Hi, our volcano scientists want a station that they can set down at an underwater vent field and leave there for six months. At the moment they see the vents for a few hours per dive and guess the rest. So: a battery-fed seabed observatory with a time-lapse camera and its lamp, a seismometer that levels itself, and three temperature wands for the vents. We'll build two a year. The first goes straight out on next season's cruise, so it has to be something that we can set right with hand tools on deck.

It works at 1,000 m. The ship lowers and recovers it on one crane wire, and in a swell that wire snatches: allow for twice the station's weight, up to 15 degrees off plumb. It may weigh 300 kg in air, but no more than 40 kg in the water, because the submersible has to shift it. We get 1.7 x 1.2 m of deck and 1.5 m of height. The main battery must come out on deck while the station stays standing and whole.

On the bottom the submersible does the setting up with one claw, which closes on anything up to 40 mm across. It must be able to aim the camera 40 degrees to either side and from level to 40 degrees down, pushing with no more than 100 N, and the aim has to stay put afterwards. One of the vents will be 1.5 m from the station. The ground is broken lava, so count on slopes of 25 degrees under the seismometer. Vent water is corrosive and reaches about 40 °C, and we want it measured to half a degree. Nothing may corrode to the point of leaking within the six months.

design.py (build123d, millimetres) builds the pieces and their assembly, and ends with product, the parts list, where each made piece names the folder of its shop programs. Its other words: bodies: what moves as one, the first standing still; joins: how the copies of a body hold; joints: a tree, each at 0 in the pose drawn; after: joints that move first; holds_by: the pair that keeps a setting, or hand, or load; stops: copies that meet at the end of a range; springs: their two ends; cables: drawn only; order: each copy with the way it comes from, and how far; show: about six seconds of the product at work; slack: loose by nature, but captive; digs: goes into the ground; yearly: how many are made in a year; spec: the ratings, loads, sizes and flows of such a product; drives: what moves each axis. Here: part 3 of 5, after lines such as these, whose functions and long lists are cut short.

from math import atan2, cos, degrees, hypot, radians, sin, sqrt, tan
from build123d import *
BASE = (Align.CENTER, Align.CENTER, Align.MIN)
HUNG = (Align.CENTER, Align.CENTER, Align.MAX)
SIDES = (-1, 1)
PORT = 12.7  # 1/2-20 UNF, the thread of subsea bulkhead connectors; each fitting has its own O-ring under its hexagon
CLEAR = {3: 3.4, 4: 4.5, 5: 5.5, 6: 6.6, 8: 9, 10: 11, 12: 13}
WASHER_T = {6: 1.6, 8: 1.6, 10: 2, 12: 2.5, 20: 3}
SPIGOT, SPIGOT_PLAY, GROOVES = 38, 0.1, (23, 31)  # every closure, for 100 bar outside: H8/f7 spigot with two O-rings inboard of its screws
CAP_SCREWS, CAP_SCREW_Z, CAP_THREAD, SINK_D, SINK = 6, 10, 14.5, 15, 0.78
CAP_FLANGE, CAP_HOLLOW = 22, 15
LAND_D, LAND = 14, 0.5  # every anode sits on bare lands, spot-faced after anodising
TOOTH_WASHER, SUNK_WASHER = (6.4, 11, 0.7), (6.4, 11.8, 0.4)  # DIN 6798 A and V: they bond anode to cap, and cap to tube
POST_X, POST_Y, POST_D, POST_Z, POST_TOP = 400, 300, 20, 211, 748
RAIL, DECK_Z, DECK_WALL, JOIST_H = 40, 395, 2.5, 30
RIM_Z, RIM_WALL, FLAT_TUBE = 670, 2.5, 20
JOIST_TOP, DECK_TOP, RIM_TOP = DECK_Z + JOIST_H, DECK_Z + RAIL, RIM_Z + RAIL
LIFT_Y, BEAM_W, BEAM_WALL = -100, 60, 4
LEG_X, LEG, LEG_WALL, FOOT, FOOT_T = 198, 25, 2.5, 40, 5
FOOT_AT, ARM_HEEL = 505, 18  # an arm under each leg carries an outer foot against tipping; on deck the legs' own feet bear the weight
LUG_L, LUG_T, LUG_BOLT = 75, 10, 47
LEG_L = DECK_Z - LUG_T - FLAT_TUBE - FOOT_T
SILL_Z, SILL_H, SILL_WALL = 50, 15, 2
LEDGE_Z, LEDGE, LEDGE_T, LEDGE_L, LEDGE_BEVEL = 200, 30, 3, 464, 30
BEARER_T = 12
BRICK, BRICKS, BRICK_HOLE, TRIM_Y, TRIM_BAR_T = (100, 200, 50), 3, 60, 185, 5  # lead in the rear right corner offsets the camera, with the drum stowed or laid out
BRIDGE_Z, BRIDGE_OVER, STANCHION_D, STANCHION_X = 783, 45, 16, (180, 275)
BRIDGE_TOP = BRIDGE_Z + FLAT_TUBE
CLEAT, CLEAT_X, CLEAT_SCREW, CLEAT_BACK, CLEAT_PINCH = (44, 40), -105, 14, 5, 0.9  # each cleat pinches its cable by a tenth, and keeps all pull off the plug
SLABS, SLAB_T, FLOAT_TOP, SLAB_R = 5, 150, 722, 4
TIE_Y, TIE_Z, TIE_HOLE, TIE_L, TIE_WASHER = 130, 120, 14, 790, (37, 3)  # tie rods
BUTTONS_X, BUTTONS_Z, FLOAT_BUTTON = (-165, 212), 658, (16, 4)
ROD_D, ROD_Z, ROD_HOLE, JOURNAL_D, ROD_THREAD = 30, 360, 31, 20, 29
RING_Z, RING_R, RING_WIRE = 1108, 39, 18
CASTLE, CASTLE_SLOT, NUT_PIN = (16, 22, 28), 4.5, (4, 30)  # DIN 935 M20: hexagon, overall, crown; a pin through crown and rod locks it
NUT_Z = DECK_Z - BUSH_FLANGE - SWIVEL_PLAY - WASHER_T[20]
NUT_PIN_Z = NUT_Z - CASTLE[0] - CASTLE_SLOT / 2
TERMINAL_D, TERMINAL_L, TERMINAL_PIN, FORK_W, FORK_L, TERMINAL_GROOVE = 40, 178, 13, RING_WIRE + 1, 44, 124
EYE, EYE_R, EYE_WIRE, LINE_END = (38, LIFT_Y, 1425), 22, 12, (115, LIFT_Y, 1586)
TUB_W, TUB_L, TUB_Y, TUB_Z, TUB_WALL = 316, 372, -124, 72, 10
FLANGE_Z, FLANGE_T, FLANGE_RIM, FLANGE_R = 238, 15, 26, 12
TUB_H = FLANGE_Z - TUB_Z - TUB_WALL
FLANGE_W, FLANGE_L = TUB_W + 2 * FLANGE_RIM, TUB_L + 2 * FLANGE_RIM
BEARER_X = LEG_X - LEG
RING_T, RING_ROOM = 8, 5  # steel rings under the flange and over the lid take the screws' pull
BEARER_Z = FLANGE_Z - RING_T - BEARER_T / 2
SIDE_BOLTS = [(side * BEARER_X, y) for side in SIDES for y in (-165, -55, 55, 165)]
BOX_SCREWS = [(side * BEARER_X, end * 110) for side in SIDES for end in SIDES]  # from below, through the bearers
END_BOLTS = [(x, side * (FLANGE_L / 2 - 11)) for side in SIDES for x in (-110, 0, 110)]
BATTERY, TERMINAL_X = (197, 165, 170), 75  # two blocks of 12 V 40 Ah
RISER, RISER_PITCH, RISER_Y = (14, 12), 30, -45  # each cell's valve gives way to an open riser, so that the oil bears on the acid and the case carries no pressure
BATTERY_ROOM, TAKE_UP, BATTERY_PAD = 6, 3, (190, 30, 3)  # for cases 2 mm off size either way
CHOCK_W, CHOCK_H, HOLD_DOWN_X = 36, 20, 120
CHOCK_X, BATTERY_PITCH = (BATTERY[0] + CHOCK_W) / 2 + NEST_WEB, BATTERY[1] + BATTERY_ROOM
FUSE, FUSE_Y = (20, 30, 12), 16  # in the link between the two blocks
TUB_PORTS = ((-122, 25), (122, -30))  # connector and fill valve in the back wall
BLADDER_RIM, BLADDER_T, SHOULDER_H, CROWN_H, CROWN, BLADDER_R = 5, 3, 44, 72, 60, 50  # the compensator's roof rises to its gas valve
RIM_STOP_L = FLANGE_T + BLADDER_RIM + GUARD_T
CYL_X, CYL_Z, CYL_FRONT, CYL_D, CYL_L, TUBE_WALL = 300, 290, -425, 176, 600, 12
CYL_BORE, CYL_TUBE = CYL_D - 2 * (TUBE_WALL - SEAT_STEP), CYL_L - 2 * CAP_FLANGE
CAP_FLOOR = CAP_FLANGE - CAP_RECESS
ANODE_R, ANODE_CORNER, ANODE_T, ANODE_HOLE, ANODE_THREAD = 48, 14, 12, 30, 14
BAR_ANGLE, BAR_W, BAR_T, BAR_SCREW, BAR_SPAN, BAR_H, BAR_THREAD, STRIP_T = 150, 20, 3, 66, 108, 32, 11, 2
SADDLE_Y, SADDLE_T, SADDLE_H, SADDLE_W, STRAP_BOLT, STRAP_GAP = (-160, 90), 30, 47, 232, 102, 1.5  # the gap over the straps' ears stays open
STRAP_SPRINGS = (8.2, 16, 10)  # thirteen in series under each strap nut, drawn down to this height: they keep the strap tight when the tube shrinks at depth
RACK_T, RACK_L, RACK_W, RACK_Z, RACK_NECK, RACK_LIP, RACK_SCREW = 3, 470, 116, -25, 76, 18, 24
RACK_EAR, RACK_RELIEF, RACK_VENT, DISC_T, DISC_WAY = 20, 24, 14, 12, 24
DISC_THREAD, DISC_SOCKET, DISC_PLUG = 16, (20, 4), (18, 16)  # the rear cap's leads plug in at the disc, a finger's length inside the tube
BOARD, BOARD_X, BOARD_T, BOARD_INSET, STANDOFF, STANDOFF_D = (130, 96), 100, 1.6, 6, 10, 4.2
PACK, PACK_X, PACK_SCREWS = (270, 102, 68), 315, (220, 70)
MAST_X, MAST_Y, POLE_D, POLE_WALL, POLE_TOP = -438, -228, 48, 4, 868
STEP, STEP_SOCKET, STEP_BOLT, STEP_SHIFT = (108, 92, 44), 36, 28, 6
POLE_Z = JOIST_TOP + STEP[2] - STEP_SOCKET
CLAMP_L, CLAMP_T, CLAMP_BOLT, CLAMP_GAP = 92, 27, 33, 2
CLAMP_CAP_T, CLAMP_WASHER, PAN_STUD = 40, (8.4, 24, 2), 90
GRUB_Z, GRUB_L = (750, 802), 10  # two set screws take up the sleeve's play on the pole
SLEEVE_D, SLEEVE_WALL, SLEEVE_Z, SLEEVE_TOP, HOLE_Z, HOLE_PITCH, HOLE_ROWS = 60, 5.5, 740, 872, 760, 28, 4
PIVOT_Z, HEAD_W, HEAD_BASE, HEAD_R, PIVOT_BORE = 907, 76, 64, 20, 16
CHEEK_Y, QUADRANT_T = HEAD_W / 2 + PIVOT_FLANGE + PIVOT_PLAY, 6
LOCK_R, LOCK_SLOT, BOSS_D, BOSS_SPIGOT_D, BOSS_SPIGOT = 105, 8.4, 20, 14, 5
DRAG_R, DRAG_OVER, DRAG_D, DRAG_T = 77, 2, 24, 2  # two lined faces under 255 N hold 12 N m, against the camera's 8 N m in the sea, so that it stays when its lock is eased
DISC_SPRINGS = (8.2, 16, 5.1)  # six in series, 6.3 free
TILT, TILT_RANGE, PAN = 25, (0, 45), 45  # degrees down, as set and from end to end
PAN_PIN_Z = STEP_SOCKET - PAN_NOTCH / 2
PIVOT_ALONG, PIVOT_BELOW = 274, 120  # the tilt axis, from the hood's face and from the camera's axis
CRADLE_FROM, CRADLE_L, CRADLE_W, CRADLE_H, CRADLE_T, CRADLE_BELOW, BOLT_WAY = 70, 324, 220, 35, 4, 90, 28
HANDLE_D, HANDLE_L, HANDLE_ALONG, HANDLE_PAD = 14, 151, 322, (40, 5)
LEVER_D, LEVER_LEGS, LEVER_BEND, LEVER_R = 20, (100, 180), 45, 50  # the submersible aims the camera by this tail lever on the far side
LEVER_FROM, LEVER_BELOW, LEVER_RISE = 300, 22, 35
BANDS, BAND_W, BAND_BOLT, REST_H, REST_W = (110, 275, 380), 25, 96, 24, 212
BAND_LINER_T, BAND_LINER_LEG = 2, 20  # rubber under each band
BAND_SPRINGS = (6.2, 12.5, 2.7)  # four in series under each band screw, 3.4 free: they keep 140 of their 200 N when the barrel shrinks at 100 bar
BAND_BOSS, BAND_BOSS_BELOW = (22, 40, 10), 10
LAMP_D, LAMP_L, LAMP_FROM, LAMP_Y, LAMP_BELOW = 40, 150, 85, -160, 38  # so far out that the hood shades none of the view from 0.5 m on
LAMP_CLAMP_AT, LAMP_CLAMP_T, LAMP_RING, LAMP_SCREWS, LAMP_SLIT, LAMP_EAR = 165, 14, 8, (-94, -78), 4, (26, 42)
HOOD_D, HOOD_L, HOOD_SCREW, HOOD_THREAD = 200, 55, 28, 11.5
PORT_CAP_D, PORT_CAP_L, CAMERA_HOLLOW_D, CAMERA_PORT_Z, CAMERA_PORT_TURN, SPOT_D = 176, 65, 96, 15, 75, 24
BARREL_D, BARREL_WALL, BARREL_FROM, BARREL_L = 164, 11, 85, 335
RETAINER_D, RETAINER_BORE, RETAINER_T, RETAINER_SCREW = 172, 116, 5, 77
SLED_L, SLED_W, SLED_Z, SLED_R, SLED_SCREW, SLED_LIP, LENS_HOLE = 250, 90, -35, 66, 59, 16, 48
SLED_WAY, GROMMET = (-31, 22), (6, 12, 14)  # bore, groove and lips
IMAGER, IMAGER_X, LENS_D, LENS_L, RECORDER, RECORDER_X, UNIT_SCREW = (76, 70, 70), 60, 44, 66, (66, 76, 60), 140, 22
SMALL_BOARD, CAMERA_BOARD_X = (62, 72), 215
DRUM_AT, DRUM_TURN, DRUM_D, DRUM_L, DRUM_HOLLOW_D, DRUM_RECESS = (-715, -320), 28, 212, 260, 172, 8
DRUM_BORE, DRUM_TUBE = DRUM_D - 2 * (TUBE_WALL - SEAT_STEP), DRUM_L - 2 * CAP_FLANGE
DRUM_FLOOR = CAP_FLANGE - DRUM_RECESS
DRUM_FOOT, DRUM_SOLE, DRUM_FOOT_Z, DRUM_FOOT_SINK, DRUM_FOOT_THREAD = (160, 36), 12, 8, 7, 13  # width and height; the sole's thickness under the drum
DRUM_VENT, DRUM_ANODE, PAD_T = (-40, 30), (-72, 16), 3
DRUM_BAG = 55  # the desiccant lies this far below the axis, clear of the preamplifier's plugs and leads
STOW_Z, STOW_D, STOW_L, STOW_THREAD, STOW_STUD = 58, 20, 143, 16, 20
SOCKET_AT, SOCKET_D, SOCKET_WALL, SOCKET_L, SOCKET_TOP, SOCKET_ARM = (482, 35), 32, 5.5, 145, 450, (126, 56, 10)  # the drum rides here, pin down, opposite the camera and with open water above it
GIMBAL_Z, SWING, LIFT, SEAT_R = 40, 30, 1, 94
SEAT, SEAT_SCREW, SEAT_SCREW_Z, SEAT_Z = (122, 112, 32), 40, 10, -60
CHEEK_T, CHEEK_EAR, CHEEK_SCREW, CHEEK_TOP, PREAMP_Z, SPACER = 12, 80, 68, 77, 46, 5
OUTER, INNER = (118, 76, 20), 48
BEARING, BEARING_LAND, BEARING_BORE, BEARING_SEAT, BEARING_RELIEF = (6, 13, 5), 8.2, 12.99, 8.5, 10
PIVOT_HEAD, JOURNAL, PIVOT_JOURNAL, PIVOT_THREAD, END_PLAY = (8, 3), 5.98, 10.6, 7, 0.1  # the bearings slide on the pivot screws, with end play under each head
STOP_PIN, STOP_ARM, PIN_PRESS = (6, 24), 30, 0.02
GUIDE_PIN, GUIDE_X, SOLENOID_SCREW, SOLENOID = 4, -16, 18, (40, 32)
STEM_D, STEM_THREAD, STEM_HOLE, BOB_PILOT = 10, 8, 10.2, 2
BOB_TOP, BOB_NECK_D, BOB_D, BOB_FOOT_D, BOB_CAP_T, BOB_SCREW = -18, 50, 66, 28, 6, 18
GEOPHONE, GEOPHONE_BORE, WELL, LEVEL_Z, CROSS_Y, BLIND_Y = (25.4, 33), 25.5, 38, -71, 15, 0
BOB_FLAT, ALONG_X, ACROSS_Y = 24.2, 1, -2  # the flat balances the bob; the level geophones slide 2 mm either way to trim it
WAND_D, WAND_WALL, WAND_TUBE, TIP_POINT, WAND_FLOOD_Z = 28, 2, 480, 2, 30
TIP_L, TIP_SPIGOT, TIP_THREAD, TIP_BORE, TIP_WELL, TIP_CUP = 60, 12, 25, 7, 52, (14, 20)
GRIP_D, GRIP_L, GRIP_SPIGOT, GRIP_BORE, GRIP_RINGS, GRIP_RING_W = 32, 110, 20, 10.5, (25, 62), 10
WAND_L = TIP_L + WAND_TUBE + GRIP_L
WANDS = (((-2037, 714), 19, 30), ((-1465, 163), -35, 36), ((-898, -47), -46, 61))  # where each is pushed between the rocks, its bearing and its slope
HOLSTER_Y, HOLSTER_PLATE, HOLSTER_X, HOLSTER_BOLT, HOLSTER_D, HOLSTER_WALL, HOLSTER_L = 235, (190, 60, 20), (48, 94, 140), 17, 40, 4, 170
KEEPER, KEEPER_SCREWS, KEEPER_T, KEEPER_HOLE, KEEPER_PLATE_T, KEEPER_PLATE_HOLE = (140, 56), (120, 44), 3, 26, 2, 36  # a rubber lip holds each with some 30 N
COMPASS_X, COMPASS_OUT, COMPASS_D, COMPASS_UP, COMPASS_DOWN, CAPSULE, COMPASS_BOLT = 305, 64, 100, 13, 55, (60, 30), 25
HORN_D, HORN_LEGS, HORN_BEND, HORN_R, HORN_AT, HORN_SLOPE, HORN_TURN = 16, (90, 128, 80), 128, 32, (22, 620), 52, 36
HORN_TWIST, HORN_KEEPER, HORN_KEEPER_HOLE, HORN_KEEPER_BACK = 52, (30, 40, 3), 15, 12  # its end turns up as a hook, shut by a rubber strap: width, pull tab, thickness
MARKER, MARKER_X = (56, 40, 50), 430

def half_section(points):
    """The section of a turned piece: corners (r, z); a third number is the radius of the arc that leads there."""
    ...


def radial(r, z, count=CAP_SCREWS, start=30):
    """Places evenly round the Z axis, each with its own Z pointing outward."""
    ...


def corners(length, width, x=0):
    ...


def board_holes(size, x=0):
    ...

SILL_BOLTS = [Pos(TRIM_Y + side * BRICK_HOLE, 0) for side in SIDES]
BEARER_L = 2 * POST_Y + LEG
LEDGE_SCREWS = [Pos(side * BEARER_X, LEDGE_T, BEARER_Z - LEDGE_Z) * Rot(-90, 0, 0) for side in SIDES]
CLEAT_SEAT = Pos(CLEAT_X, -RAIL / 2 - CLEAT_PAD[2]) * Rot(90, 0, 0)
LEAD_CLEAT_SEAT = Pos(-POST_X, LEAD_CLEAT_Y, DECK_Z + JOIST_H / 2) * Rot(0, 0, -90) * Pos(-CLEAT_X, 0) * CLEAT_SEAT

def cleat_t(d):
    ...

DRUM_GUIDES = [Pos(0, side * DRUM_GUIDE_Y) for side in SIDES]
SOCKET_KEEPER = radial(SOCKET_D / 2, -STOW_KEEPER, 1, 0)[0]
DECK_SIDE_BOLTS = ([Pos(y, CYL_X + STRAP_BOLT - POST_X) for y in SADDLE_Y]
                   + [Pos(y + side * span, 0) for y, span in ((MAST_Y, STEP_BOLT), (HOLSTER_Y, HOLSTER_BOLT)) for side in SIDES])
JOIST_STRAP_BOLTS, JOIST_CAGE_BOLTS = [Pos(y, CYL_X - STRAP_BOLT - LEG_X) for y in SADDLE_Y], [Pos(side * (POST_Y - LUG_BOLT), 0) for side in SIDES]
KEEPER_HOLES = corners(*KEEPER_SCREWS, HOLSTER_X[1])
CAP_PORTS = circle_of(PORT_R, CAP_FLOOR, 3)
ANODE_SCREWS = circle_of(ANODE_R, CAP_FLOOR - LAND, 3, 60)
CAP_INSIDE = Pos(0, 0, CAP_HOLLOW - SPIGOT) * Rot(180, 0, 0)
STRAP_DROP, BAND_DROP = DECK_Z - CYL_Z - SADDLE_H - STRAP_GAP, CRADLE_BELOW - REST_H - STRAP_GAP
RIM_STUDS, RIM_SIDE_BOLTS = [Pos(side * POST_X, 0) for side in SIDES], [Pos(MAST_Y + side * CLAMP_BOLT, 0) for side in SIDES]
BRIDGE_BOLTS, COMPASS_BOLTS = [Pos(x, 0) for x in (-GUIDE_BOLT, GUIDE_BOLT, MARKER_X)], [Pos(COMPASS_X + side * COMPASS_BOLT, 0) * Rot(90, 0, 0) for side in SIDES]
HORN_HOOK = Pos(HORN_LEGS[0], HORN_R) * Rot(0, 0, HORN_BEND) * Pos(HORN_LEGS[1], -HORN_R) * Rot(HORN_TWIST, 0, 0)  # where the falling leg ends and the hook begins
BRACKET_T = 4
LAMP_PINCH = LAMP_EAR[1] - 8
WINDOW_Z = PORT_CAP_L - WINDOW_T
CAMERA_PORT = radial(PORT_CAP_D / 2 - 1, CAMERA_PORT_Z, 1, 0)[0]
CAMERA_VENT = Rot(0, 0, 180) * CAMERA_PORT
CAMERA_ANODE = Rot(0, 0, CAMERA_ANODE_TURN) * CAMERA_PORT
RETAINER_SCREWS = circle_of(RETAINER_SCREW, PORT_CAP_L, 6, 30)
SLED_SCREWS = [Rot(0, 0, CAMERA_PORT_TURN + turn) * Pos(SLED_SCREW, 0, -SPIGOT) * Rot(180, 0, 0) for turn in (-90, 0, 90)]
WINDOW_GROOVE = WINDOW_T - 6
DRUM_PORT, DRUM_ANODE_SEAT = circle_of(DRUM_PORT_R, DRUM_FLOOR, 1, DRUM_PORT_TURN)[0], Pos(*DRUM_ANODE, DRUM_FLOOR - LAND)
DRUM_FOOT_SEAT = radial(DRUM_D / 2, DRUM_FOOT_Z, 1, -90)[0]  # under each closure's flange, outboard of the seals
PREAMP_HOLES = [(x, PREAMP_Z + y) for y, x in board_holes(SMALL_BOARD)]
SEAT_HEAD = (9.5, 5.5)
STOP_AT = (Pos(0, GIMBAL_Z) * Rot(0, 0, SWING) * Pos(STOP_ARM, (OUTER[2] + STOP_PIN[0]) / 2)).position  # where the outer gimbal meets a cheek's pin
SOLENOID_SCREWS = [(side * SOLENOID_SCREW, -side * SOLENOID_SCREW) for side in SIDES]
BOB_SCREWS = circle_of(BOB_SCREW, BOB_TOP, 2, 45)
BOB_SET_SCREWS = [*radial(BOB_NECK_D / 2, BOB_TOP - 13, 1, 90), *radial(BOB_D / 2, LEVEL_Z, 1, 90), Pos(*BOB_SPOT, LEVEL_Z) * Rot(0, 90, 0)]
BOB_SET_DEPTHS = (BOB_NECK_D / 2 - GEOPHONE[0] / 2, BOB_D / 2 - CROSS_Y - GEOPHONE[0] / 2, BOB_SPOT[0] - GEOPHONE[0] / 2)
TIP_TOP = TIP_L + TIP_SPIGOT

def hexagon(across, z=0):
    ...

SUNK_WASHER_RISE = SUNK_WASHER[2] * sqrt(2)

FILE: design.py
def make_check_valve():
    with BuildPart() as valve:
        Cylinder(12, 16, align=BASE)
        Cylinder(PORT / 2, BLADDER_T, align=HUNG)
        with Locations((0, 0, -BLADDER_T)):
            Cylinder(9, 3, align=HUNG)
    return valve.part


def make_battery():
    with BuildPart() as battery:
        Box(*BATTERY, align=BASE)
        fillet(battery.edges().filter_by(Axis.Z), 5)
        with Locations(*[(side * TERMINAL_X, BATTERY[1] / 2 - 25, BATTERY[2]) for side in SIDES]):
            Cylinder(8, 8, align=BASE)
        with Locations((0, RISER_Y, BATTERY[2])):
            with GridLocations(RISER_PITCH, 0, 6, 1):
                Cylinder(RISER[0] / 2, RISER[1], align=BASE)
                Cylinder(RISER[0] / 2 - 3, RISER[1], align=BASE, mode=Mode.SUBTRACT)
    return battery.part


def make_fuse():
    with BuildPart() as fuse:
        Box(*FUSE, align=BASE)
        fillet(fuse.edges().filter_by(Axis.Y), 2)
    return fuse.part


def cased_unit(size, inserts):
    with BuildPart() as unit:
        Box(*size, align=BASE)
        fillet(unit.edges().filter_by(Axis.X), 4)
        with Locations(*inserts):
            Cylinder(2, 9, align=BASE, mode=Mode.SUBTRACT)
    return unit.part


PACK_INSERTS, UNIT_INSERTS = corners(*PACK_SCREWS), [(side * UNIT_SCREW, 0) for side in SIDES]


def make_cell_pack():
    return cased_unit(PACK, PACK_INSERTS)


def make_recorder():
    return cased_unit(RECORDER, UNIT_INSERTS)


def make_imager():
    with BuildPart() as imager:
        add(cased_unit(IMAGER, UNIT_INSERTS))
        with Locations(Pos(-IMAGER[0] / 2, 0, -SLED_Z) * Rot(0, -90, 0)):
            Cylinder(LENS_D / 2, LENS_L, align=BASE)
    return imager.part


def make_grommet():
    bore, groove, lip = (d / 2 for d in GROMMET)
    with BuildPart() as grommet:
        revolve(half_section([(bore, -2), (lip, -2), (lip, 0), (groove, 0), (groove, RACK_T), (lip, RACK_T), (lip, RACK_T + 2), (bore, RACK_T + 2)]), Axis.Z)
    return grommet.part


def make_desiccant():
    with BuildPart() as bag:
        Box(50, 30, 8, align=BASE)
        fillet(bag.edges().filter_by(Axis.Z), 4)
    return bag.part


def make_lamp():
    with BuildPart() as lamp:
        Cylinder(LAMP_D / 2, LAMP_L, align=BASE)
        fillet(lamp.edges().group_by(Axis.Z)[-1], 14)
        Cylinder(LAMP_D / 2 - 4, 3, align=BASE, mode=Mode.SUBTRACT)
    return lamp.part


LOCK_STUD = 20


def make_tommy_screw(stud):
    with BuildPart() as screw:
        Cylinder(8, 34, align=BASE)
        Cylinder(4, stud, align=HUNG)
        with Locations(Pos(0, 0, 26) * Rot(0, 90, 0)):
            Cylinder(4, 60)
    return screw.part


PLUNGER_D, PLUNGER_CORE, SOLENOID_FLANGE = 14, (12, 28), 2


def make_solenoid():
    with BuildPart() as case:
        with BuildSketch():
            RectangleRounded(INNER - 2, INNER - 2, 4)
            with Locations(*SOLENOID_SCREWS):
                Circle(CLEAR[3] / 2, mode=Mode.SUBTRACT)
        extrude(amount=SOLENOID_FLANGE)
        Cylinder(SOLENOID[0] / 2, SOLENOID[1], align=BASE)
        Cylinder(PLUNGER_D / 2 + 0.05, PLUNGER_CORE[1] + LIFT - OUTER[2] / 2, align=BASE, mode=Mode.SUBTRACT)
    return case.part


def make_plunger():
    end, shoulder = BOB_TOP - BOB_PILOT, BOB_TOP + BOB_CAP_T
    with BuildPart() as plunger:
        revolve(half_section([(0, end), (STEM_THREAD / 2, end), (STEM_THREAD / 2, shoulder), (STEM_D / 2, shoulder), (STEM_D / 2, PLUNGER_CORE[0]),
                              (PLUNGER_D / 2, PLUNGER_CORE[0]), (PLUNGER_D / 2, PLUNGER_CORE[1]), (0, PLUNGER_CORE[1])]), Axis.Z)
    return plunger.part


def make_gland():
    with BuildPart() as gland:
        extrude(hexagon(15), 3.5)
        Cylinder(6, 8, align=HUNG)
        Cylinder(6, 6, align=BASE)
        revolve(half_section([(0, 5.5), (8.3, 5.5), (8.3, 16), (6, 22), (0, 22)]), Axis.Z)
        Hole(3.2)
    return gland.part


def make_capsule():
    with BuildPart() as capsule:
        Cylinder(CAPSULE[0] / 2, CAPSULE[1] + 6, align=BASE)
        fillet(capsule.edges().group_by(Axis.Z)[-1], 6)
    return capsule.part


# ================================================================ where each copy goes, and in which order
PLACES, JOINS = {}, []
UP, DOWN, EAST, WEST, BACK, FRONT = (0, 0, 1), (0, 0, -1), (1, 0, 0), (-1, 0, 0), (0, 1, 0), (0, -1, 0)
FLIP, ALONG_Y, UPRIGHT = Rot(180, 0, 0), Rot(0, 0, 90), Rot(0, 90, 0)


def fit(piece, *places):
    """Adds copies of a piece and gives their names."""
    known = PLACES.setdefault(piece, [])
    known += places
    return [f"{piece}-{n + 1}" for n in range(len(known) - len(places), len(known))]


def point(place, at=(0, 0, 0)):
    return [round(v, 3) for v in (place * Pos(*at)).position]


def way(place, local=UP):
    return [round(v, 6) for v in (place * Pos(*local)).position - place.position]


def put(names, direction=None, travel=0):
    return [{"put": names, "from": list(direction), "travel": travel} if direction else {"put": names}]


def slip(piece, places, travel, local=UP):
    """Steps that bring each copy in along its own axis; those that come the same way share a step."""
    steps = {}
    for name, place in zip(fit(piece, *places), places):
        steps.setdefault(tuple(way(place, local)), []).append(name)
    return [step for direction, names in steps.items() for step in put(names, direction, travel)]


def steered(piece, place, *moves):
    """A step that brings one copy in round corners; the moves lead from its place outward."""
    return [{"put": fit(piece, place), "path": [list(move) for move in moves]}]


def aside(name, steps, direction=None, travel=0):
    """A group that is built on the bench and then brought in as one."""
    return [{"group": name, "steps": steps}, *put(["@" + name], direction, travel)]


def copies(steps):
    return [name for step in steps for name in (copies(step["steps"]) if "group" in step else step["put"]) if name[0] != "@"]


def join(kind, names, *others):
    JOINS.extend([name, other, kind] for name in names for other in others)


def lifted(places, by):
    return [place * Pos(0, 0, by) for place in places]


def bolted(piece, size, length, places, grip, washer=False):
    """Bolts that bear at places, with lock nuts on the far side of the grip."""
    steps = slip(f"Washer M{size}", places, 10) if washer else []
    return steps + slip(piece, lifted(places, WASHER_T[size] * washer), length + 5) + slip(f"Nut M{size}", [p * FLIP for p in lifted(places, -grip)], 25)


def lined(piece, members, bolts):
    """Welds a liner into each member at each of its bolts."""
    steps = []
    for member in members:
        kind, number = member.rsplit("-", 1)
        steps += (liners := slip(piece, [PLACES[kind][int(number) - 1] * at for at in bolts], RAIL + 5))
        join("weld", copies(liners), member)
    return steps


def seals(piece, place, depths=GROOVES):
    return [{"put": fit(piece, *[place * Pos(0, 0, -z) for z in depths]), "in_place": "opened"}]


def closure_screws(place, d):
    """Two opposite screws lie on serrated washers in bare countersinks, and bond the tube to its closure."""
    rims = [place * p for p in radial(d / 2, -CAP_SCREW_Z)]
    bonded = rims[1::3]
    return slip("Sunk washer", bonded, 10) + slip("Cap screw", [rim * Pos(0, 0, SUNK_WASHER_RISE * (rim in bonded) - SINK) for rim in rims], 25)


SOCKETS = {}


def connector(name, place, piece="Bulkhead"):
    SOCKETS[name] = (place, fit(piece, place))
    return put(SOCKETS[name][1], way(place), 25)


def plugged(name, piece, turn=0):
    """Pushes a plug on a bulkhead, with its boot turned so far, and screws its sleeve home."""
    place, socket = SOCKETS[name]
    plug, sleeve = fit(piece, place * Rot(0, 0, turn)), fit("Locking sleeve", place)
    SOCKETS[name] = (place * Rot(0, 0, turn), socket)
    join("press", plug, *socket)  # the rubber grips the nose
    return aside(name + " plug", put(plug) + put(sleeve, way(place, DOWN), 22), way(place), 20)


def cleated(seat, screw, *cleats):
    """Cleats, one on the other, and the two screws that draw them down on their cables."""
    steps = []
    for piece, d in cleats:
        steps += slip(piece, [seat], 25)
        seat *= Pos(0, 0, cleat_t(d))
    return steps + slip(screw, [seat * Pos(0, side * CLEAT_SCREW) for side in SIDES], 40)


def carded(piece, size, tray, place):
    """A board on four standoffs; place lies on the tray's top, under the board's middle."""
    feet = [place * Pos(x, y, -RACK_T) for x, y in board_holes(size)]
    steps = slip("Standoff", feet, 15)
    join("press", copies(steps), *tray)
    return steps + slip(piece, [place * Pos(0, 0, STANDOFF - RACK_T)], 30) + slip("Screw M3x8", lifted(feet, STANDOFF + BOARD_T), 15)


def screwed_unit(piece, inserts, place, local=UP, travel=90):
    return slip(piece, [place], travel, local) + slip("Screw M4x10", [place * Pos(x, y, -RACK_T) * FLIP for x, y in inserts], 15)


def dried(place, on):
    steps = slip("Desiccant", [place], 20)
    join("glue", copies(steps), *on)  # held by tape
    return steps


def cage():
    """TIG welded."""
    spots = corners(2 * LEG_X, 2 * POST_Y)
    outer = corners(2 * FOOT_AT, 2 * FOOT_AT)
    legs = fit("Leg", *[Pos(x, y, FOOT_T + FLAT_TUBE + LEG_L / 2) * UPRIGHT for x, y in spots])
    arms = fit("Foot arm", *[Pos(x, y, FOOT_T + FLAT_TUBE / 2) * Rot(0, 0, degrees(atan2(v - y, u - x))) for (x, y), (u, v) in zip(spots, outer)])
    feet = fit("Foot", *[Pos(x, y) for x, y in spots + outer])
    lugs = fit("Leg lug", *[Pos(x, y, DECK_Z - LUG_T / 2) * Rot(0, 0, 90 if y < 0 else -90) for x, y in spots])
    cross = fit("Cross sill", *[Pos(0, side * POST_Y, SILL_Z + SILL_H / 2) for side in SIDES])
    sides = fit("Side sill", *[Pos(side * LEG_X, 0, SILL_Z + SILL_H / 2) * ALONG_Y for side in SIDES])
    bearers = fit("Box bearer", *[Pos(side * BEARER_X, 0, BEARER_Z) * ALONG_Y for side in SIDES])
    for k, leg in enumerate(legs):
        join("weld", [arms[k], lugs[k], cross[k % 2], sides[k // 2], bearers[k // 2]], leg)
        join("weld", [feet[k], feet[k + len(legs)]], arms[k])
    return (put(cross[:1]) + put([legs[0]], WEST, 30) + put([legs[2]], EAST, 30) + put(sides, BACK, 30) + put([legs[1], legs[3]], BACK, 30) + put(cross[1:], BACK, 40)
            + put(arms, DOWN, 20) + put(feet, DOWN, 20) + put(lugs, UP, 20) + put(bearers, UP, 200) + lined("Sill liner", sides, SILL_BOLTS))


def ledge(turn):
    place = Rot(0, 0, turn) * Pos(0, BEARER_L / 2, LEDGE_Z)
    return slip("Ledge", [place], 20, BACK) + slip("Screw M6x16", [place * at for at in LEDGE_SCREWS], 40)


def trim():
    *layers, top = [Pos(LEG_X, TRIM_Y, SILL_Z + SILL_H + k * BRICK[2]) for k in range(BRICKS + 1)]
    screws = [Pos(LEG_X, TRIM_Y + side * BRICK_HOLE, SILL_Z) * FLIP for side in SIDES]
    return ([step for layer in layers for step in slip("Trim weight", [layer], 120, EAST)] + slip("Trim bar", [top], 70, EAST)
            + bolted("Screw M8x180", 8, 180, screws, TRIM_BAR_T + BRICKS * BRICK[2] + SILL_H))


TUB = Pos(0, TUB_Y, TUB_Z + TUB_WALL)
TUB_BACK = TUB * Pos(0, (TUB_L - TUB_WALL) / 2, TUB_H / 2) * Rot(0, 0, 180) * Rot(90, 0, 0)
FUSE_PLACE = TUB * Pos(-TERMINAL_X, FUSE_Y, BATTERY[2])
BATTERIES = [TUB * Pos(0, side * BATTERY_PITCH / 2) * Rot(0, 0, 90 - 90 * side) for side in SIDES]


def battery_box():
    """Hot-gas welded. Each cell is topped up with oil through its riser; the closed box is filled at its back wall until oil leaves the gas valve."""
    floor = fit("Tub floor", TUB * Pos(0, 0, -TUB_WALL / 2) * ALONG_Y)
    chocks = fit("Battery chock", *[TUB * Rot(0, 0, turn) * Pos(0, CHOCK_X, CHOCK_H / 2) for turn in (90, -90)])
    sides = fit("Tub side", *[TUB * Pos(side * (TUB_W - TUB_WALL) / 2, 0, TUB_H / 2) * ALONG_Y * Rot(90, 0, 0) for side in SIDES])
    front = fit("Tub front", TUB * Pos(0, (TUB_WALL - TUB_L) / 2, TUB_H / 2) * Rot(90, 0, 0))
    back = fit("Tub back", TUB_BACK)
    level = Pos(0, TUB_Y, FLANGE_Z)
    flange = fit("Tub flange", level)
    join("weld", chocks + sides + front + back, *floor)
    join("weld", sides + front + back, *flange)
    join("weld", sides, *front, *back)
    wiring, filling = [TUB_BACK * Pos(x, y, TUB_WALL / 2) for x, y in TUB_PORTS]
    tub = (put(floor) + put(chocks, UP, 30) + put(sides, UP, 30) + put(front, FRONT, 20) + put(back, BACK, 20) + put(flange, UP, 20)
           + slip("Nut ring", [level * Pos(0, 0, -RING_T)], TUB_H + 20, DOWN) + connector("battery", wiring, "Battery bulkhead") + slip("Fill valve", [filling], 25) + slip("Port nut", [p * FLIP for p in lifted([wiring, filling], -TUB_WALL)], 15))
    nest = slip("Battery nest", [TUB], 200)
    blocks = slip("Battery", BATTERIES[:1], 200) + slip("Battery", BATTERIES[1:], 200)
    pads, straps = slip("Battery pad", lifted(BATTERIES, BATTERY[2]), 20), slip("Battery strap", lifted(BATTERIES, CHOCK_H + TAKE_UP), 180)
    join("press", copies(blocks), *copies(nest))
    for block, pad in zip(copies(blocks), copies(pads)):
        join("glue", [pad], block)
    fuse = slip("Battery fuse", [FUSE_PLACE], 30)
    join("glue", copies(fuse), "Battery-2")
    skin = level * Pos(0, 0, FLANGE_T)
    bladder, valve = fit("Bladder", skin), fit("Check valve", skin * Pos(0, 0, CROWN_H))
    join("glue", valve, *bladder)
    stops = [level * Pos(x, y) for x, y in SIDE_BOLTS + END_BOLTS]
    screws = lifted(stops, RIM_STOP_L + RING_T)
    return (tub + nest + blocks + pads + straps
            + slip("Screw M6x20", [p * Pos(side * HOLD_DOWN_X, 0, CHOCK_H + TAKE_UP + STRIP_T) for p in BATTERIES for side in SIDES], 180) + fuse
            + slip("Rim stop", stops, 30) + aside("bladder", put(bladder) + put(valve, UP, 30), UP, 40) + slip("Bladder guard", [skin * Pos(0, 0, BLADDER_RIM)], 100)
            + slip("Clamp plate", [level * Pos(0, 0, RIM_STOP_L)], 100) + slip("Washer M6", screws, 10) + slip("Screw M6x40", lifted(screws, WASHER_T[6]), 45))


def boxed():
    """The closed box slides in from the front, under the finished deck."""
    screws = [Pos(x, TUB_Y + y, BEARER_Z - BEARER_T / 2) * FLIP for x, y in BOX_SCREWS]
    return aside("battery box", battery_box(), FRONT, FLANGE_L + 60) + slip("Washer M6", screws, 10) + slip("Screw M6x20", lifted(screws, WASHER_T[6]), 25) + ledge(180) + ledge(0)


CAPS = {(side, end): Pos(side * CYL_X, CYL_FRONT + CYL_L / 2 + end * CYL_TUBE / 2, CYL_Z) * Rot(-90 * end, 0, 0) * Rot(0, 0, 180 * (side < 0))
        for side in SIDES for end in SIDES}
CAP_SOCKETS = {(-1, -1): ("service", "logger link", "drum lead"), (-1, 1): ("wand 1", "wand 2", "wand 3"),
               (1, -1): ("lamp lead", "camera lead", "power link"), (1, 1): ("enable", "supply", "charge")}
RACKS = {side: Pos(side * CYL_X, CYL_FRONT + CAP_FLANGE + SPIGOT - CAP_HOLLOW, CYL_Z) * ALONG_Y for side in SIDES}


def dressed_cap(side, end):
    place = CAPS[side, end]
    steps = put(fit("End cap", place)) + seals("Cylinder seal", place)
    for name, at in zip(CAP_SOCKETS[side, end], CAP_PORTS):
        steps += connector(name, place * at)
    return steps


def guard_bar(place):
    return slip("Guard bar", [place], 40) + slip("Screw M6x12", [place * Pos(side * BAR_SCREW, 0, BAR_T) for side in SIDES], 20)


def cylinder(side, board):
    place, name = RACKS[side], "logger" if side < 0 else "power"
    tray, ends = place * Pos(0, 0, RACK_Z), [[place * Pos(x, y) * Rot(0, turn, 0) for y in (-RACK_SCREW, RACK_SCREW)] for x, turn in ((RACK_T, 90), (RACK_L - RACK_T, -90))]
    front = dressed_cap(side, -1)
    rack = fit("Rack", place)
    disc = place * Pos(RACK_L, 0) * UPRIGHT * Rot(0, 0, 90)
    socket = slip("Disc socket", [disc * Pos(0, 0, DISC_T)], 20)
    plug = slip("Disc plug", [disc * Pos(0, 0, DISC_T + DISC_SOCKET[1])], 60)
    join("press", copies(plug), *copies(socket))  # latched
    front += (put(rack, BACK, 30) + [step for at in ends[0] for step in steered("Screw M5x12", at, (0, 30, 0), (0, 0, CYL_D))]
              + aside(name + " disc", put(fit("Rack disc", disc)) + seals("Disc ring", disc, [-DISC_T / 2]) + socket, way(disc), 20)
              + slip("Screw M5x12", ends[1], 15) + carded(board, BOARD, rack, tray * Pos(BOARD_X, 0))
              + screwed_unit("Cell pack", PACK_INSERTS, tray * Pos(PACK_X, 0)) + dried(tray * Pos(PACK_X, 0, -RACK_T) * FLIP, rack))
    tube = fit("Pressure tube", CAPS[side, -1] * FLIP)
    steps = (put(tube) + aside(name + " rack", front, FRONT, 520) + closure_screws(CAPS[side, -1], CYL_D)
             + plug + aside(name + " rear cap", dressed_cap(side, 1), BACK, 60) + closure_screws(CAPS[side, 1], CYL_D))
    for end in SIDES:
        face, lands = CAPS[side, end] * Pos(0, 0, CAP_FLOOR), [CAPS[side, end] * p for p in ANODE_SCREWS]
        steps += (slip("Vent plug", [face], 20) + slip("Tooth washer", lands, 15) + slip("Anode", lifted([face], TOOTH_WASHER[2] - LAND), 30)
                  + slip("Screw M6x25", lifted(lands, TOOTH_WASHER[2] + ANODE_T), 30))
    steps += guard_bar(CAPS[side, -1] * Pos(0, 0, CAP_FLOOR) * Rot(0, 0, BAR_ANGLE))
    saddles = fit("Saddle", *[Pos(side * CYL_X, y, DECK_Z) * FLIP for y in SADDLE_Y])
    straps = []
    for y in SADDLE_Y:
        seat = Pos(side * CYL_X, y, CYL_Z) * FLIP
        strap, lining = fit("Strap", seat), fit("Strap liner", seat * Rot(0, -90, 0))
        join("glue", lining, *strap)  # waterproof contact cement, on primed rubber
        join("clamp", lining, *tube)
        straps += aside(strap[0].lower(), put(strap) + put(lining, UP, 160), DOWN, 160)
    ears = CYL_Z + STRAP_DROP - STRIP_T
    bolts = [Pos(side * CYL_X + end * STRAP_BOLT, y, JOIST_TOP) for y in SADDLE_Y for end in SIDES]
    stacks = [at * FLIP for at in lifted(bolts, ears - JOIST_TOP)]
    return (put(saddles, DOWN, 60) + aside(name + " cylinder", steps, DOWN, 260) + straps
            + slip("Bolt M8x110", bolts, 115) + slip("Strap springs", stacks, 25) + slip("Nut M8", lifted(stacks, STRAP_SPRINGS[2]), 25))


SWIVEL = Pos(0, LIFT_Y)
MAST = Pos(MAST_X, MAST_Y)
FRONT_RAIL = Pos(0, -POST_Y, DECK_Z + RAIL / 2)


def cage_screws():
    return [step for x, y in corners(2 * LEG_X, 2 * (POST_Y - LUG_BOLT))
            for step in steered("Screw M10x35", Pos(x, y, DECK_Z - LUG_T) * FLIP, (0, 0, -40), (-x / 3, 0, 0), (0, y, 0))]


def deck():
    """TIG welded; the cylinders are strapped under it before it goes on the cage."""
    rails = fit("Deck rail", FRONT_RAIL, Rot(0, 0, 180) * FRONT_RAIL)
    lying = lambda x, side: Pos(side * x, 0, DECK_Z + JOIST_H / 2) * ALONG_Y * Rot(90 + 90 * side, 0, 0)
    sides, joists = fit("Deck side", *[lying(POST_X, side) for side in SIDES]), fit("Deck joist", *[lying(LEG_X, side) for side in SIDES])
    beam = fit("Lifting beam", SWIVEL * Pos(0, 0, DECK_Z + JOIST_H / 2))
    feet = [Pos(x, y, POST_Z) for x, y in corners(2 * POST_X, 2 * POST_Y)]
    posts = fit("Post", *feet)
    join("weld", sides + joists, *rails)
    join("weld", beam, *joists)
    pads = slip("Cleat pad", [FRONT_RAIL * CLEAT_SEAT, LEAD_CLEAT_SEAT], 20)
    for pad, member in zip(copies(pads), (rails[0], sides[0])):
        join("weld", [pad], member)
    mouth, bracket = Pos(*SOCKET_AT, SOCKET_TOP), Pos(*SOCKET_AT, JOIST_TOP)
    arm, socket = fit("Socket arm", bracket), fit("Drum socket", mouth)
    join("weld", [sides[1], *socket], *arm)
    guides = slip("Drum guide", lifted([bracket * at for at in DRUM_GUIDES], SOCKET_ARM[2]), 20) + slip("Screw M8x30", [bracket * at * FLIP for at in DRUM_GUIDES], 35)
    for k, post in enumerate(posts):
        join("weld", [post], rails[k % 2])
    bushes = slip("Swivel bush", [SWIVEL * Pos(0, 0, JOIST_TOP), SWIVEL * Pos(0, 0, DECK_Z) * FLIP], 30)
    join("press", copies(bushes), *beam)
    step = slip("Mast step", [MAST * Pos(0, 0, JOIST_TOP)], 40)
    hanger = Pos(-POST_X, HOLSTER_Y, DECK_Z - HOLSTER_PLATE[2]) * Rot(0, 0, 180)
    plate = fit("Holster plate", hanger)
    bottoms = [hanger * Pos(x, 0, HOLSTER_PLATE[2] - HOLSTER_L) for x in HOLSTER_X]
    holsters, plugs = fit("Holster", *bottoms), fit("Holster plug", *bottoms)
    for holster, plug in zip(holsters, plugs):
        join("glue", [holster], *plate, plug)  # solvent cement
    lip = hanger * Pos(0, 0, HOLSTER_PLATE[2])
    keepers = (slip("Wand keeper", [lip], 10) + slip("Keeper plate", [lip * Pos(0, 0, KEEPER_T)], 10)
               + slip("Screw M4x16", [lip * Pos(x, y, KEEPER_T + KEEPER_PLATE_T) for x, y in KEEPER_HOLES], 20))
    return (put(rails[:1]) + put(sides + joists, BACK, 30) + put(rails[1:], BACK, 30) + put(beam, UP, 40) + put(posts, UP, 260) + pads + put(arm, UP, 20) + put(socket, UP, SOCKET_L)
            + lined("Deck liner", sides, DECK_SIDE_BOLTS) + lined("Deck liner", joists, JOIST_STRAP_BOLTS) + lined("Joist liner", joists, JOIST_CAGE_BOLTS) + bushes + step
            + bolted("Bolt M8x90", 8, 90, [Pos(-POST_X, MAST_Y + side * STEP_BOLT, JOIST_TOP + STEP[2]) for side in SIDES], STEP[2] + JOIST_H, True)
            + aside("holsters", put(plate) + put(holsters, DOWN, 30) + put(plugs, DOWN, 20), DOWN, 30)
            + bolted("Bolt M8x65", 8, 65, [hanger * Pos(0, side * HOLSTER_BOLT) * FLIP for side in SIDES], HOLSTER_PLATE[2] + JOIST_H, True)
            + keepers + guides + slip("Lock screw", [mouth * SOCKET_KEEPER], 25) + cylinder(-1, "Logger board") + cylinder(1, "Power board") + slip("Bumper", feet, 30, DOWN))


def buoyancy():
    places = [Pos((k - SLABS // 2) * SLAB_T, 0, DECK_TOP) for k in range(SLABS)]
    steps = put(fit("Centre slab", places[SLABS // 2]))
    for k in (1, 0, 3, 4):
        steps += slip("Float slab", [places[k]], 30, WEST if k < SLABS // 2 else EAST)
    ties = [Pos(0, side * TIE_Y, DECK_TOP + TIE_Z) for side in SIDES]
    faces = [tie * Rot(0, 90 * side, 0) * Pos(0, 0, SLABS * SLAB_T / 2) for tie in ties for side in SIDES]
    buttons = slip("Float button", [Pos(x, -POST_Y, BUTTONS_Z) * Rot(90, 0, 0) for x in BUTTONS_X], 10)
    for button, under in zip(copies(buttons), ("Float slab-1", "Float slab-3")):
        join("glue", [button], under)
    return (steps + slip("Tie rod", [tie * UPRIGHT * Pos(0, 0, TIE_L / 2) for tie in ties], TIE_L + 10) + slip("Wide washer", faces, 30)
            + slip("Nut M12", lifted(faces, TIE_WASHER[1]), 30) + buttons)


CLAMP = MAST * Pos(0, 0, RIM_Z + RAIL / 2) * UPRIGHT * Rot(0, 0, 90)
HORN = Pos(-POST_X - (FLAT_TUBE + HORN_D) / 2, *HORN_AT) * Rot(HORN_SLOPE, 0, 0) * ALONG_Y * Rot(-HORN_TURN, 0, 0)

def top_frame():
    """TIG welded, and painted."""
    rails = fit("Rim rail", *[Pos(0, side * POST_Y, RIM_Z + RAIL / 2) for side in SIDES])
    sides = fit("Rim side", *[Pos(side * POST_X, 0, RIM_Z + RAIL / 2) * ALONG_Y * Rot(90, 0, 0) for side in SIDES])
    legs = fit("Bridge leg", *[Pos(side * POST_X, LIFT_Y, (RIM_TOP + BRIDGE_Z) / 2) * UPRIGHT for side in SIDES])
    bar = fit("Bridge bar", SWIVEL * Pos(0, 0, BRIDGE_Z + FLAT_TUBE / 2))
    stanchions = fit("Stanchion", *[Pos(side * x, LIFT_Y, FLOAT_TOP) for side in SIDES for x in STANCHION_X])
    join("weld", sides, *rails)
    pin = fit("Bridge pin", Pos(STANCHION_X[1], LIFT_Y, BRIDGE_TOP))
    join("weld", legs + stanchions + pin, *bar)
    for leg, side in zip(legs, sides):
        join("weld", [leg], side)
    horn, strap = fit("Cable horn", HORN), fit("Horn keeper", HORN * HORN_HOOK * Pos(HORN_KEEPER_BACK - HORN_LEGS[2], 0) * UPRIGHT)
    join("weld", horn, sides[0])
    join("press", strap, *horn)  # its eyes are stretched on the bar
    bracket = Pos(COMPASS_X, LIFT_Y - RAIL / 2, BRIDGE_Z + FLAT_TUBE / 2) * Rot(90, 0, 0)
    compass = bracket * Pos(0, 0, COMPASS_OUT) * Rot(-90, 0, 0)
    bowl, capsule = fit("Compass bowl", compass), fit("Compass", compass * Pos(0, 0, COMPASS_UP - CAPSULE[1]))
    join("glue", capsule, *bowl)
    return (put(rails[:1]) + put(sides, BACK, 30) + put(rails[1:], BACK, 30) + put(legs, UP, 20) + put(bar, UP, 20) + put(stanchions, DOWN, 20)
            + lined("Post liner", rails, RIM_STUDS) + lined("Clamp liner", sides, RIM_SIDE_BOLTS) + lined("Rim liner", bar, BRIDGE_BOLTS) + lined("Compass liner", bar, COMPASS_BOLTS)
            + put(horn, WEST, 20) + put(pin, UP, 20) + [{"put": strap, "in_place": "threaded"}]
            + slip("Rod guide", [SWIVEL * Pos(0, 0, BRIDGE_TOP)], 20) + slip("Marker", [Pos(MARKER_X, LIFT_Y, BRIDGE_TOP)], 20)
            + slip("Screw M8x35", [Pos(0, LIFT_Y, BRIDGE_Z) * at * FLIP for at in BRIDGE_BOLTS], 40)
            + slip("Compass bracket", [bracket], 20) + bolted("Screw M6x55", 6, 55, [bracket * Pos(side * COMPASS_BOLT, 0, BRACKET_T) for side in SIDES], RAIL + BRACKET_T)
            + aside("compass", put(bowl) + put(capsule, UP, 40), UP, 80) + slip("Screw M6x16", [compass * p for p in radial(COMPASS_D / 2 + BRACKET_T, 0, 2, 0)], 15))


TERMINAL = SWIVEL * Pos(0, 0, RING_Z + RING_R - RING_WIRE / 2 - 5 - TERMINAL_PIN)


def lifting_gear():
    rod, ring = fit("Lifting rod", SWIVEL * Pos(0, 0, ROD_Z)), fit("Lifting ring", SWIVEL * Pos(0, 0, RING_Z) * Rot(90, 0, 0))
    join("weld", ring, *rod)  # dye-checked, and proof-loaded to twice the station's weight
    nut = SWIVEL * Pos(0, 0, NUT_Z) * FLIP
    pin = slip("Nut pin", [SWIVEL * Pos(-NUT_PIN[1] / 2, 0, NUT_PIN_Z) * UPRIGHT], NUT_PIN[1] + 5)
    join("press", copies(pin), *rod)
    return aside("lifting rod", put(rod) + put(ring, UP, 20), UP, 500) + slip("Washer M20", lifted([nut], -WASHER_T[20]), 40) + slip("Nut M20", [nut], 40) + pin


def line():
    """The marker float's line, which carries no lifting load: its terminal is shackled over the ring."""
    return (slip("Rope terminal", [TERMINAL], 50) + bolted("Screw M10x55", 10, 55, [TERMINAL * Pos(0, -TERMINAL_D / 2, TERMINAL_PIN) * Rot(90, 0, 0)], TERMINAL_D)
            + put(fit("Line ring", Pos(*EYE) * Rot(90, 0, 0)), UP, 50))


PIVOT = MAST * Pos(0, 0, PIVOT_Z)
CAMERA = PIVOT * Rot(0, -TILT, 0) * Pos(-PIVOT_ALONG, 0, PIVOT_BELOW)  # X runs from the hood's face to the dome
CRADLE = CAMERA * Pos(0, 0, -CRADLE_BELOW)
PORT_CAP = CAMERA * Pos(BARREL_FROM, 0) * Rot(0, -90, 0) * Rot(0, 0, -CAMERA_PORT_TURN)
SLED = CAMERA * Pos(BARREL_FROM + SPIGOT, 0)
LOCK = PIVOT * Pos(0, 0, -LOCK_R) * Rot(-90, 0, 0)
DRAG = PIVOT * Pos(0, 0, -DRAG_R) * Rot(-90, 0, 0)


def mast():
    sleeve, head, boss = fit("Mast sleeve", MAST * Pos(0, 0, SLEEVE_Z)), fit("Mast head", PIVOT), fit("Lock boss", LOCK * Pos(0, 0, SLEEVE_D / 2))
    boss += fit("Drag boss", DRAG * Pos(0, 0, SLEEVE_D / 2))
    join("weld", head + boss, *sleeve)
    bushes = slip("Pivot bush", [PIVOT * Rot(90 * side, 0, 0) * Pos(0, 0, HEAD_W / 2) for side in SIDES], 30)
    join("press", copies(bushes), *head)
    pole = slip("Mast pole", [MAST * Pos(0, 0, POLE_Z)], 140, DOWN)
    pin = slip("Pan pin", [MAST * Pos(POLE_D / 2 - 1, 0, POLE_Z + PAN_PIN_Z) * Rot(0, -90, 0)], POLE_D + 5)
    join("press", copies(pin), *copies(pole))
    return (put(sleeve) + put(head, UP, 20) + put(boss, BACK, 20) + bushes + pole + pin
            + bolted("Bolt M10x75", 10, 75, [MAST * radial(SLEEVE_D / 2, HOLE_Z, 1, -45)[0]], SLEEVE_D)
            + slip("Set screw M8", [MAST * radial(POLE_D / 2 + GRUB_L, z, 1, 0)[0] for z in GRUB_Z], 15))


def tilt_drag():
    """A lining on each side of the quadrant, under disc springs whose screw is set once and locked."""
    outside = CHEEK_Y + QUADRANT_T
    washer = outside + DRAG_T
    springs = washer + CLAMP_WASHER[2]
    inner = slip("Drag lining", lifted([DRAG], CHEEK_Y - DRAG_T), 10)
    join("glue", copies(inner), "Drag boss-1")
    return inner, (slip("Drag lining", lifted([DRAG], outside), 10) + slip("Wide washer M8", lifted([DRAG], washer), 10) + slip("Disc springs", lifted([DRAG], springs), 10)
                   + slip("Screw M8x30", lifted([DRAG], springs + DISC_SPRINGS[2]), 35))


def mast_clamp():
    """Its two halves close round the standing pole; a bolt is their hinge, and a tommy screw frees or locks the pan."""
    inner, outer = CLAMP * FLIP * Pos(0, 0, -CLAMP_T - CLAMP_GAP / 2), CLAMP * Pos(0, 0, -CLAMP_CAP_T - CLAMP_GAP / 2)
    front, back = seats = [outer * Pos(side * CLAMP_BOLT, 0) * FLIP for side in SIDES]
    return put(fit("Mast clamp", inner), WEST, 30), (put(fit("Clamp cap", outer), WEST, 30) + slip("Wide washer M8", seats, 10)
                                                     + slip("Bolt M8x90", lifted([back], CLAMP_WASHER[2]), 95) + slip("Pan screw", lifted([front], CLAMP_WASHER[2]), 95))


def camera():
    cap = fit("Port cap", PORT_CAP)
    pane = PORT_CAP * Pos(0, 0, WINDOW_Z)
    front = (put(cap) + seals("Camera seal", PORT_CAP) + connector("camera", PORT_CAP * CAMERA_PORT)
             + aside("window", put(fit("Window", pane)) + seals("Window seal", pane, [-WINDOW_GROOVE]), way(pane), 50)
             + slip("Window retainer", [PORT_CAP * Pos(0, 0, PORT_CAP_L)], 20) + slip("Screw M5x16", lifted([PORT_CAP * p for p in RETAINER_SCREWS], RETAINER_T), 20))
    sled, tray = fit("Camera sled", SLED), SLED * Pos(0, 0, SLED_Z)
    front += (put(sled, way(SLED, EAST), 30) + slip("Grommet", [SLED * Pos(0, *SLED_WAY) * UPRIGHT], 15) + slip("Screw M4x10", lifted([PORT_CAP * p for p in SLED_SCREWS], RACK_T), 15)
              + screwed_unit("Imager", UNIT_INSERTS, tray * Pos(IMAGER_X, 0), EAST, 240) + screwed_unit("Recorder", UNIT_INSERTS, tray * Pos(RECORDER_X, 0))
              + carded("Camera board", SMALL_BOARD, sled, tray * Pos(CAMERA_BOARD_X, 0)) + dried(tray * Pos(CAMERA_BOARD_X - 10, 0, -RACK_T) * FLIP, sled))
    rear = PORT_CAP * FLIP * Pos(0, 0, BARREL_L)
    hood = PORT_CAP * Pos(0, 0, BARREL_FROM - HOOD_L) * Rot(0, 0, 30)
    return (put(fit("Camera barrel", PORT_CAP * FLIP)) + aside("port cap", front, way(PORT_CAP), 320) + closure_screws(PORT_CAP, BARREL_D)
            + aside("dome", put(fit("Dome", rear)) + seals("Camera seal", rear), way(rear), 60) + closure_screws(rear, BARREL_D)
            + slip("Vent plug", [PORT_CAP * CAMERA_VENT], 20) + slip("Button anode", [PORT_CAP * CAMERA_ANODE], 15) + slip("Hood", [hood], 60)
            + slip("Cap screw", [hood * p for p in radial(HOOD_D / 2 - SINK, HOOD_L - HOOD_SCREW)], 25))


LAMP = CAMERA * Pos(LAMP_FROM, LAMP_Y, -LAMP_BELOW) * UPRIGHT


def cradle():
    """TIG welded and painted; it takes the closed camera and the lamp."""
    web = fit("Cradle", CRADLE)
    quadrant = fit("Quadrant", PIVOT * Pos(0, CHEEK_Y + QUADRANT_T) * Rot(90, 0, 0))
    lug = fit("Cradle lug", PIVOT * Rot(0, -TILT, 0) * Pos(0, -CHEEK_Y) * Rot(90, 0, 0))
    under = CRADLE * Pos(HANDLE_ALONG, 0, -CRADLE_T) * FLIP
    pad, handle = fit("Handle pad", under), fit("Aiming handle", under * Pos(0, 0, HANDLE_PAD[1]))
    lever = fit("Aiming lever", CRADLE * Pos(LEVER_FROM, (CRADLE_W + LEVER_D) / 2, -LEVER_BELOW) * Rot(LEVER_RISE, 0, 0))
    join("weld", quadrant + lug + pad + lever, *web)
    join("weld", handle, *pad)
    steps = put(web) + put(quadrant + lug + pad, way(under), 40) + put(handle, way(under), 20) + put(lever, BACK, 20)
    steps += slip("Camera rest", [CRADLE * Pos(x, 0) * ALONG_Y for x in BANDS], 30) + aside("camera", camera(), way(CAMERA), 60)
    bands = []
    for x in BANDS:
        place = CAMERA * Pos(x, 0) * ALONG_Y
        band, lining = fit("Camera band", place), fit("Band liner", place * Rot(0, -90, 0))
        boss = fit("Band boss", CAMERA * Pos(x, -BARREL_D / 2 - BAND_LINER_T - STRIP_T, -BAND_BOSS_BELOW) * Rot(90, 0, 0)) if x > BANDS[0] else []
        join("weld", boss, *band)
        join("glue", lining, *band)
        join("clamp", lining, "Camera barrel-1")
        bands += aside(band[0].lower(), put(band) + put(boss, FRONT, 20) * len(boss) + put(lining, way(CAMERA, DOWN), 110), way(CAMERA), 170)
    ears = [(x, side * BAND_BOLT) for x in BANDS for side in SIDES]
    heads = [CRADLE * Pos(x, y, -CRADLE_T) * FLIP for x, y in ears]
    bands += slip("Band springs", heads, 10) + slip("Screw M6x45", lifted(heads, BAND_SPRINGS[2]), 50)
    bands += [step for x, y in ears for step in steered("Nut M6", CAMERA * Pos(x, y, STRIP_T - BAND_DROP), way(CAMERA, (0, 0, 12)), (0, y, 0))]
    holder = CAMERA * Pos(LAMP_CLAMP_AT, LAMP_Y, -LAMP_BELOW) * ALONG_Y * Rot(90, 0, 0)
    clamp, lamp = fit("Lamp clamp", holder), fit("Lamp", LAMP)
    join("clamp", clamp, *lamp)
    return (steps + bands + put(clamp, FRONT, 80)
            + slip("Screw M5x16", [CRADLE * Pos(LAMP_CLAMP_AT, y, -CRADLE_T) * FLIP for y in LAMP_SCREWS], 20) + put(lamp, way(LAMP), 340)
            + slip("Screw M5x25", [holder * Pos(-LAMP_EAR[0] / 2, LAMP_PINCH) * Rot(0, -90, 0)], 30))


DRUM = Pos(*DRUM_AT, DRUM_D / 2 + DRUM_SOLE) * Rot(0, 0, DRUM_TURN)
DRUM_ENDS = {side: DRUM * Pos(side * DRUM_TUBE / 2, 0) * Rot(0, 0, 90 * side) * Rot(90, 0, 0) for side in SIDES}
LEVELLER = DRUM * Pos(DRUM_TUBE / 2 - SPIGOT + CAP_HOLLOW - CHEEK_T - SEAT[0] / 2, 0)
GIMBAL = LEVELLER * Pos(0, 0, GIMBAL_Z)
SPRING = GIMBAL * Pos(0, 0, BOB_TOP + BOB_CAP_T)
CHEEKS = [LEVELLER * Pos(side * SEAT[0] / 2, 0) * Rot(0, 0, 90 * side) * Rot(90, 0, 0) for side in SIDES]
PREAMP = CHEEKS[0] * Pos(0, PREAMP_Z, CHEEK_T + SPACER) * ALONG_Y
GEOPHONES = [GIMBAL * Pos(0, 0, BOB_TOP - WELL), GIMBAL * Pos(ALONG_X - GEOPHONE[1] / 2, CROSS_Y, LEVEL_Z) * UPRIGHT, GIMBAL * Pos(0, ACROSS_Y, LEVEL_Z) * Rot(90, 0, 0)]
MOVING = {"outer gimbal": [], "inner gimbal": [], "pendulum": []}


def bearing(mouth, housing, housing_body, shaft_body):
    """Presses a bearing into the seat that opens at mouth."""
    place = mouth * Pos(0, 0, -BEARING_SEAT)
    outer, inner = fit("Bearing outer", place), fit("Bearing inner", place)
    join("press", outer, *housing)
    MOVING.get(housing_body, []).extend(outer)
    MOVING[shaft_body] += inner
    return put(outer + inner, way(mouth), 15)


def pivot(mouth, body):
    steps = slip("Pivot screw", [mouth * Pos(0, 0, BEARING[2] - BEARING_SEAT + END_PLAY)], 25)
    MOVING[body] += copies(steps)
    return steps


def leveller():
    """The seat is set in its screws' play until a dial gauge shows the pendulum's lift right to 0.05 mm, and only then tightened: the solenoid cannot pull across a wider gap."""
    bob = put(fit("Pendulum", GIMBAL)) + slip("Vertical geophone", GEOPHONES[:1], 60) + slip("Horizontal geophone", GEOPHONES[1:], 60)
    bob += slip("Set screw", [GIMBAL * p * Pos(0, 0, 6 - depth) for p, depth in zip(BOB_SET_SCREWS, BOB_SET_DEPTHS)], 30)
    cap = fit("Pendulum cap", GIMBAL * Pos(0, 0, BOB_TOP))
    guide = fit("Guide pin", GIMBAL * Pos(GUIDE_X, 0, BOB_TOP))
    join("press", guide, *cap)
    bob += put(cap, UP, 20) + slip("Sunk screw M4x12", lifted([GIMBAL * p for p in BOB_SCREWS], BOB_CAP_T), 20) + put(guide, UP, 20)
    block, ring = fit("Inner gimbal", GIMBAL), fit("Outer gimbal", GIMBAL)
    pitch = [GIMBAL * p for p in radial(OUTER[1] / 2, 0, 2, 90)]
    steps = put(ring) + [step for mouth in pitch for step in bearing(mouth, ring, "outer gimbal", "inner gimbal")] + put(block, UP, 30)
    steps += [step for mouth in pitch for step in pivot(mouth, "inner gimbal")]
    spring = slip("Caging spring", [SPRING], 25, DOWN)
    steps += spring + aside("pendulum", bob, DOWN, 40)
    case, plunger = fit("Solenoid", GIMBAL * Pos(0, 0, OUTER[2] / 2)), fit("Solenoid plunger", GIMBAL)
    screws = slip("Screw M3x8", [GIMBAL * Pos(x, y, OUTER[2] / 2 + SOLENOID_FLANGE) for x, y in SOLENOID_SCREWS], 30)
    steps += put(case + plunger, UP, 40) + screws + slip("Seat", [LEVELLER * Pos(0, 0, SEAT_Z)], 20, DOWN)
    MOVING["pendulum"] += copies(bob) + plunger
    MOVING["inner gimbal"] += block + case + copies(screws + spring)
    MOVING["outer gimbal"] += ring
    for k, place in enumerate(CHEEKS):
        cheek, mouth = fit("Gimbal cheek", place), place * Pos(0, GIMBAL_Z, CHEEK_T)
        stop = slip("Stop pin", [place * Pos(STOP_AT.X, STOP_AT.Y, CHEEK_T - STOP_PIN[1])], 30)
        join("press", copies(stop), *cheek)
        steps += aside(f"cheek {k + 1}", put(cheek) + bearing(mouth, cheek, "frame", "outer gimbal") + stop, way(place), 20)
        steps += slip("Screw M5x16", [place * Pos(side * SEAT_SCREW, SEAT_Z + SEAT_SCREW_Z, CHEEK_T - SEAT_HEAD[1]) for side in SIDES], 25)
        steps += pivot(mouth, "outer gimbal")
    feet = [CHEEKS[0] * Pos(x, y, CHEEK_T) for x, y in PREAMP_HOLES]
    return steps + slip("Spacer", feet, 10) + slip("Preamp board", [PREAMP], 10) + slip("Screw M3x16", lifted(feet, SPACER + BOARD_T), 20)


def seismometer():
    front, rear = DRUM_ENDS[-1], DRUM_ENDS[1]
    loaded = (put(fit("Drum rear cap", rear)) + seals("Drum seal", rear) + connector("drum", rear * DRUM_PORT)
              + slip("Stowing pin", [rear * Pos(0, STOW_Z, DRUM_FLOOR)], 25) + slip("Button anode", [rear * DRUM_ANODE_SEAT], 15) + aside("leveller", leveller(), way(rear, DOWN), 40)
              + slip("Screw M5x20", [CHEEKS[1] * Pos(side * CHEEK_SCREW, 0) * FLIP for side in SIDES], 25))
    lid, face = fit("Drum front cap", front), front * Pos(0, 0, DRUM_FLOOR)
    pad = fit("Drum pad", face)
    join("glue", pad, *lid)
    closing = put(lid) + seals("Drum seal", front) + put(pad, way(front), 20) + guard_bar(face * ALONG_Y) + dried(front * CAP_INSIDE * Pos(0, DRUM_BAG), lid)
    tube = fit("Drum tube", front * FLIP)
    seats = [DRUM_ENDS[side] * DRUM_FOOT_SEAT for side in SIDES]
    feet = slip("Drum foot", seats, 20) + slip("Screw M6x16", lifted(seats, DRUM_SOLE - DRUM_FOOT_SINK), 20)
    return (put(tube) + aside("loaded cap", loaded, way(rear), 220) + closure_screws(rear, DRUM_D) + aside("drum lid", closing, way(front), 60) + closure_screws(front, DRUM_D)
            + slip("Vent plug", [face * Pos(*DRUM_VENT)], 20) + feet)


WAND_PLACES = [Pos(*at, TIP_POINT * cos(radians(slope))) * Rot(0, 0, turn) * Rot(0, 90 - slope, 0) for at, turn, slope in WANDS]


def wand(place):
    """The lead is threaded through gland, grip and tube before its probe is potted."""
    top = place * Pos(0, 0, TIP_L + WAND_TUBE)
    tip, tube, grip = fit("Wand tip", place), fit("Wand tube", place * Pos(0, 0, TIP_L)), fit("Wand grip", top)
    bead = fit("Thermistor", place * Pos(0, 0, TIP_TOP - TIP_WELL))
    join("glue", bead, *tip)  # potted in epoxy, up to the cup's brim
    join("glue", grip, *tube)
    return (put(tip) + put(bead, way(place), 60) + put(tube, way(place), 20) + put(grip, way(place), 30) + seals("Grip ring", top, [GRIP_RING_W / 2 - z for z in GRIP_RINGS])
            + slip("Gland", [place * Pos(0, 0, WAND_L)], 15))


CAGE, BOX, DECK, FLOAT, TOP = cage() + trim(), boxed(), deck(), buoyancy(), top_frame()
LIFTING, PANNING, (CLAMP_BED, CLAMPING), TILTING = lifting_gear(), mast(), mast_clamp(), cradle()
PIVOTING = bolted("Bolt M12x110", 12, 110, [PIVOT * Pos(0, CHEEK_Y + QUADRANT_T) * Rot(-90, 0, 0)], 2 * (CHEEK_Y + QUADRANT_T))
DRAG_BED, DRAGGING = tilt_drag()
LOCKING = slip("Washer M8", lifted([LOCK], CHEEK_Y + QUADRANT_T), 10) + slip("Lock screw", lifted([LOCK], CHEEK_Y + QUADRANT_T + WASHER_T[8]), 25) + DRAGGING
POST_TOPS = [Pos(x, y, RIM_TOP) for x, y in corners(2 * POST_X, 2 * POST_Y)]
UPPER = (DECK + aside("float", FLOAT, UP, 340) + aside("top frame", TOP, UP, 220) + slip("Washer M12", POST_TOPS, 50) + slip("Nut M12", lifted(POST_TOPS, WASHER_T[12]), 50) + LIFTING)
DRUM_STEPS, CAMERA_PLUG = seismometer(), plugged("camera", "Camera plug")
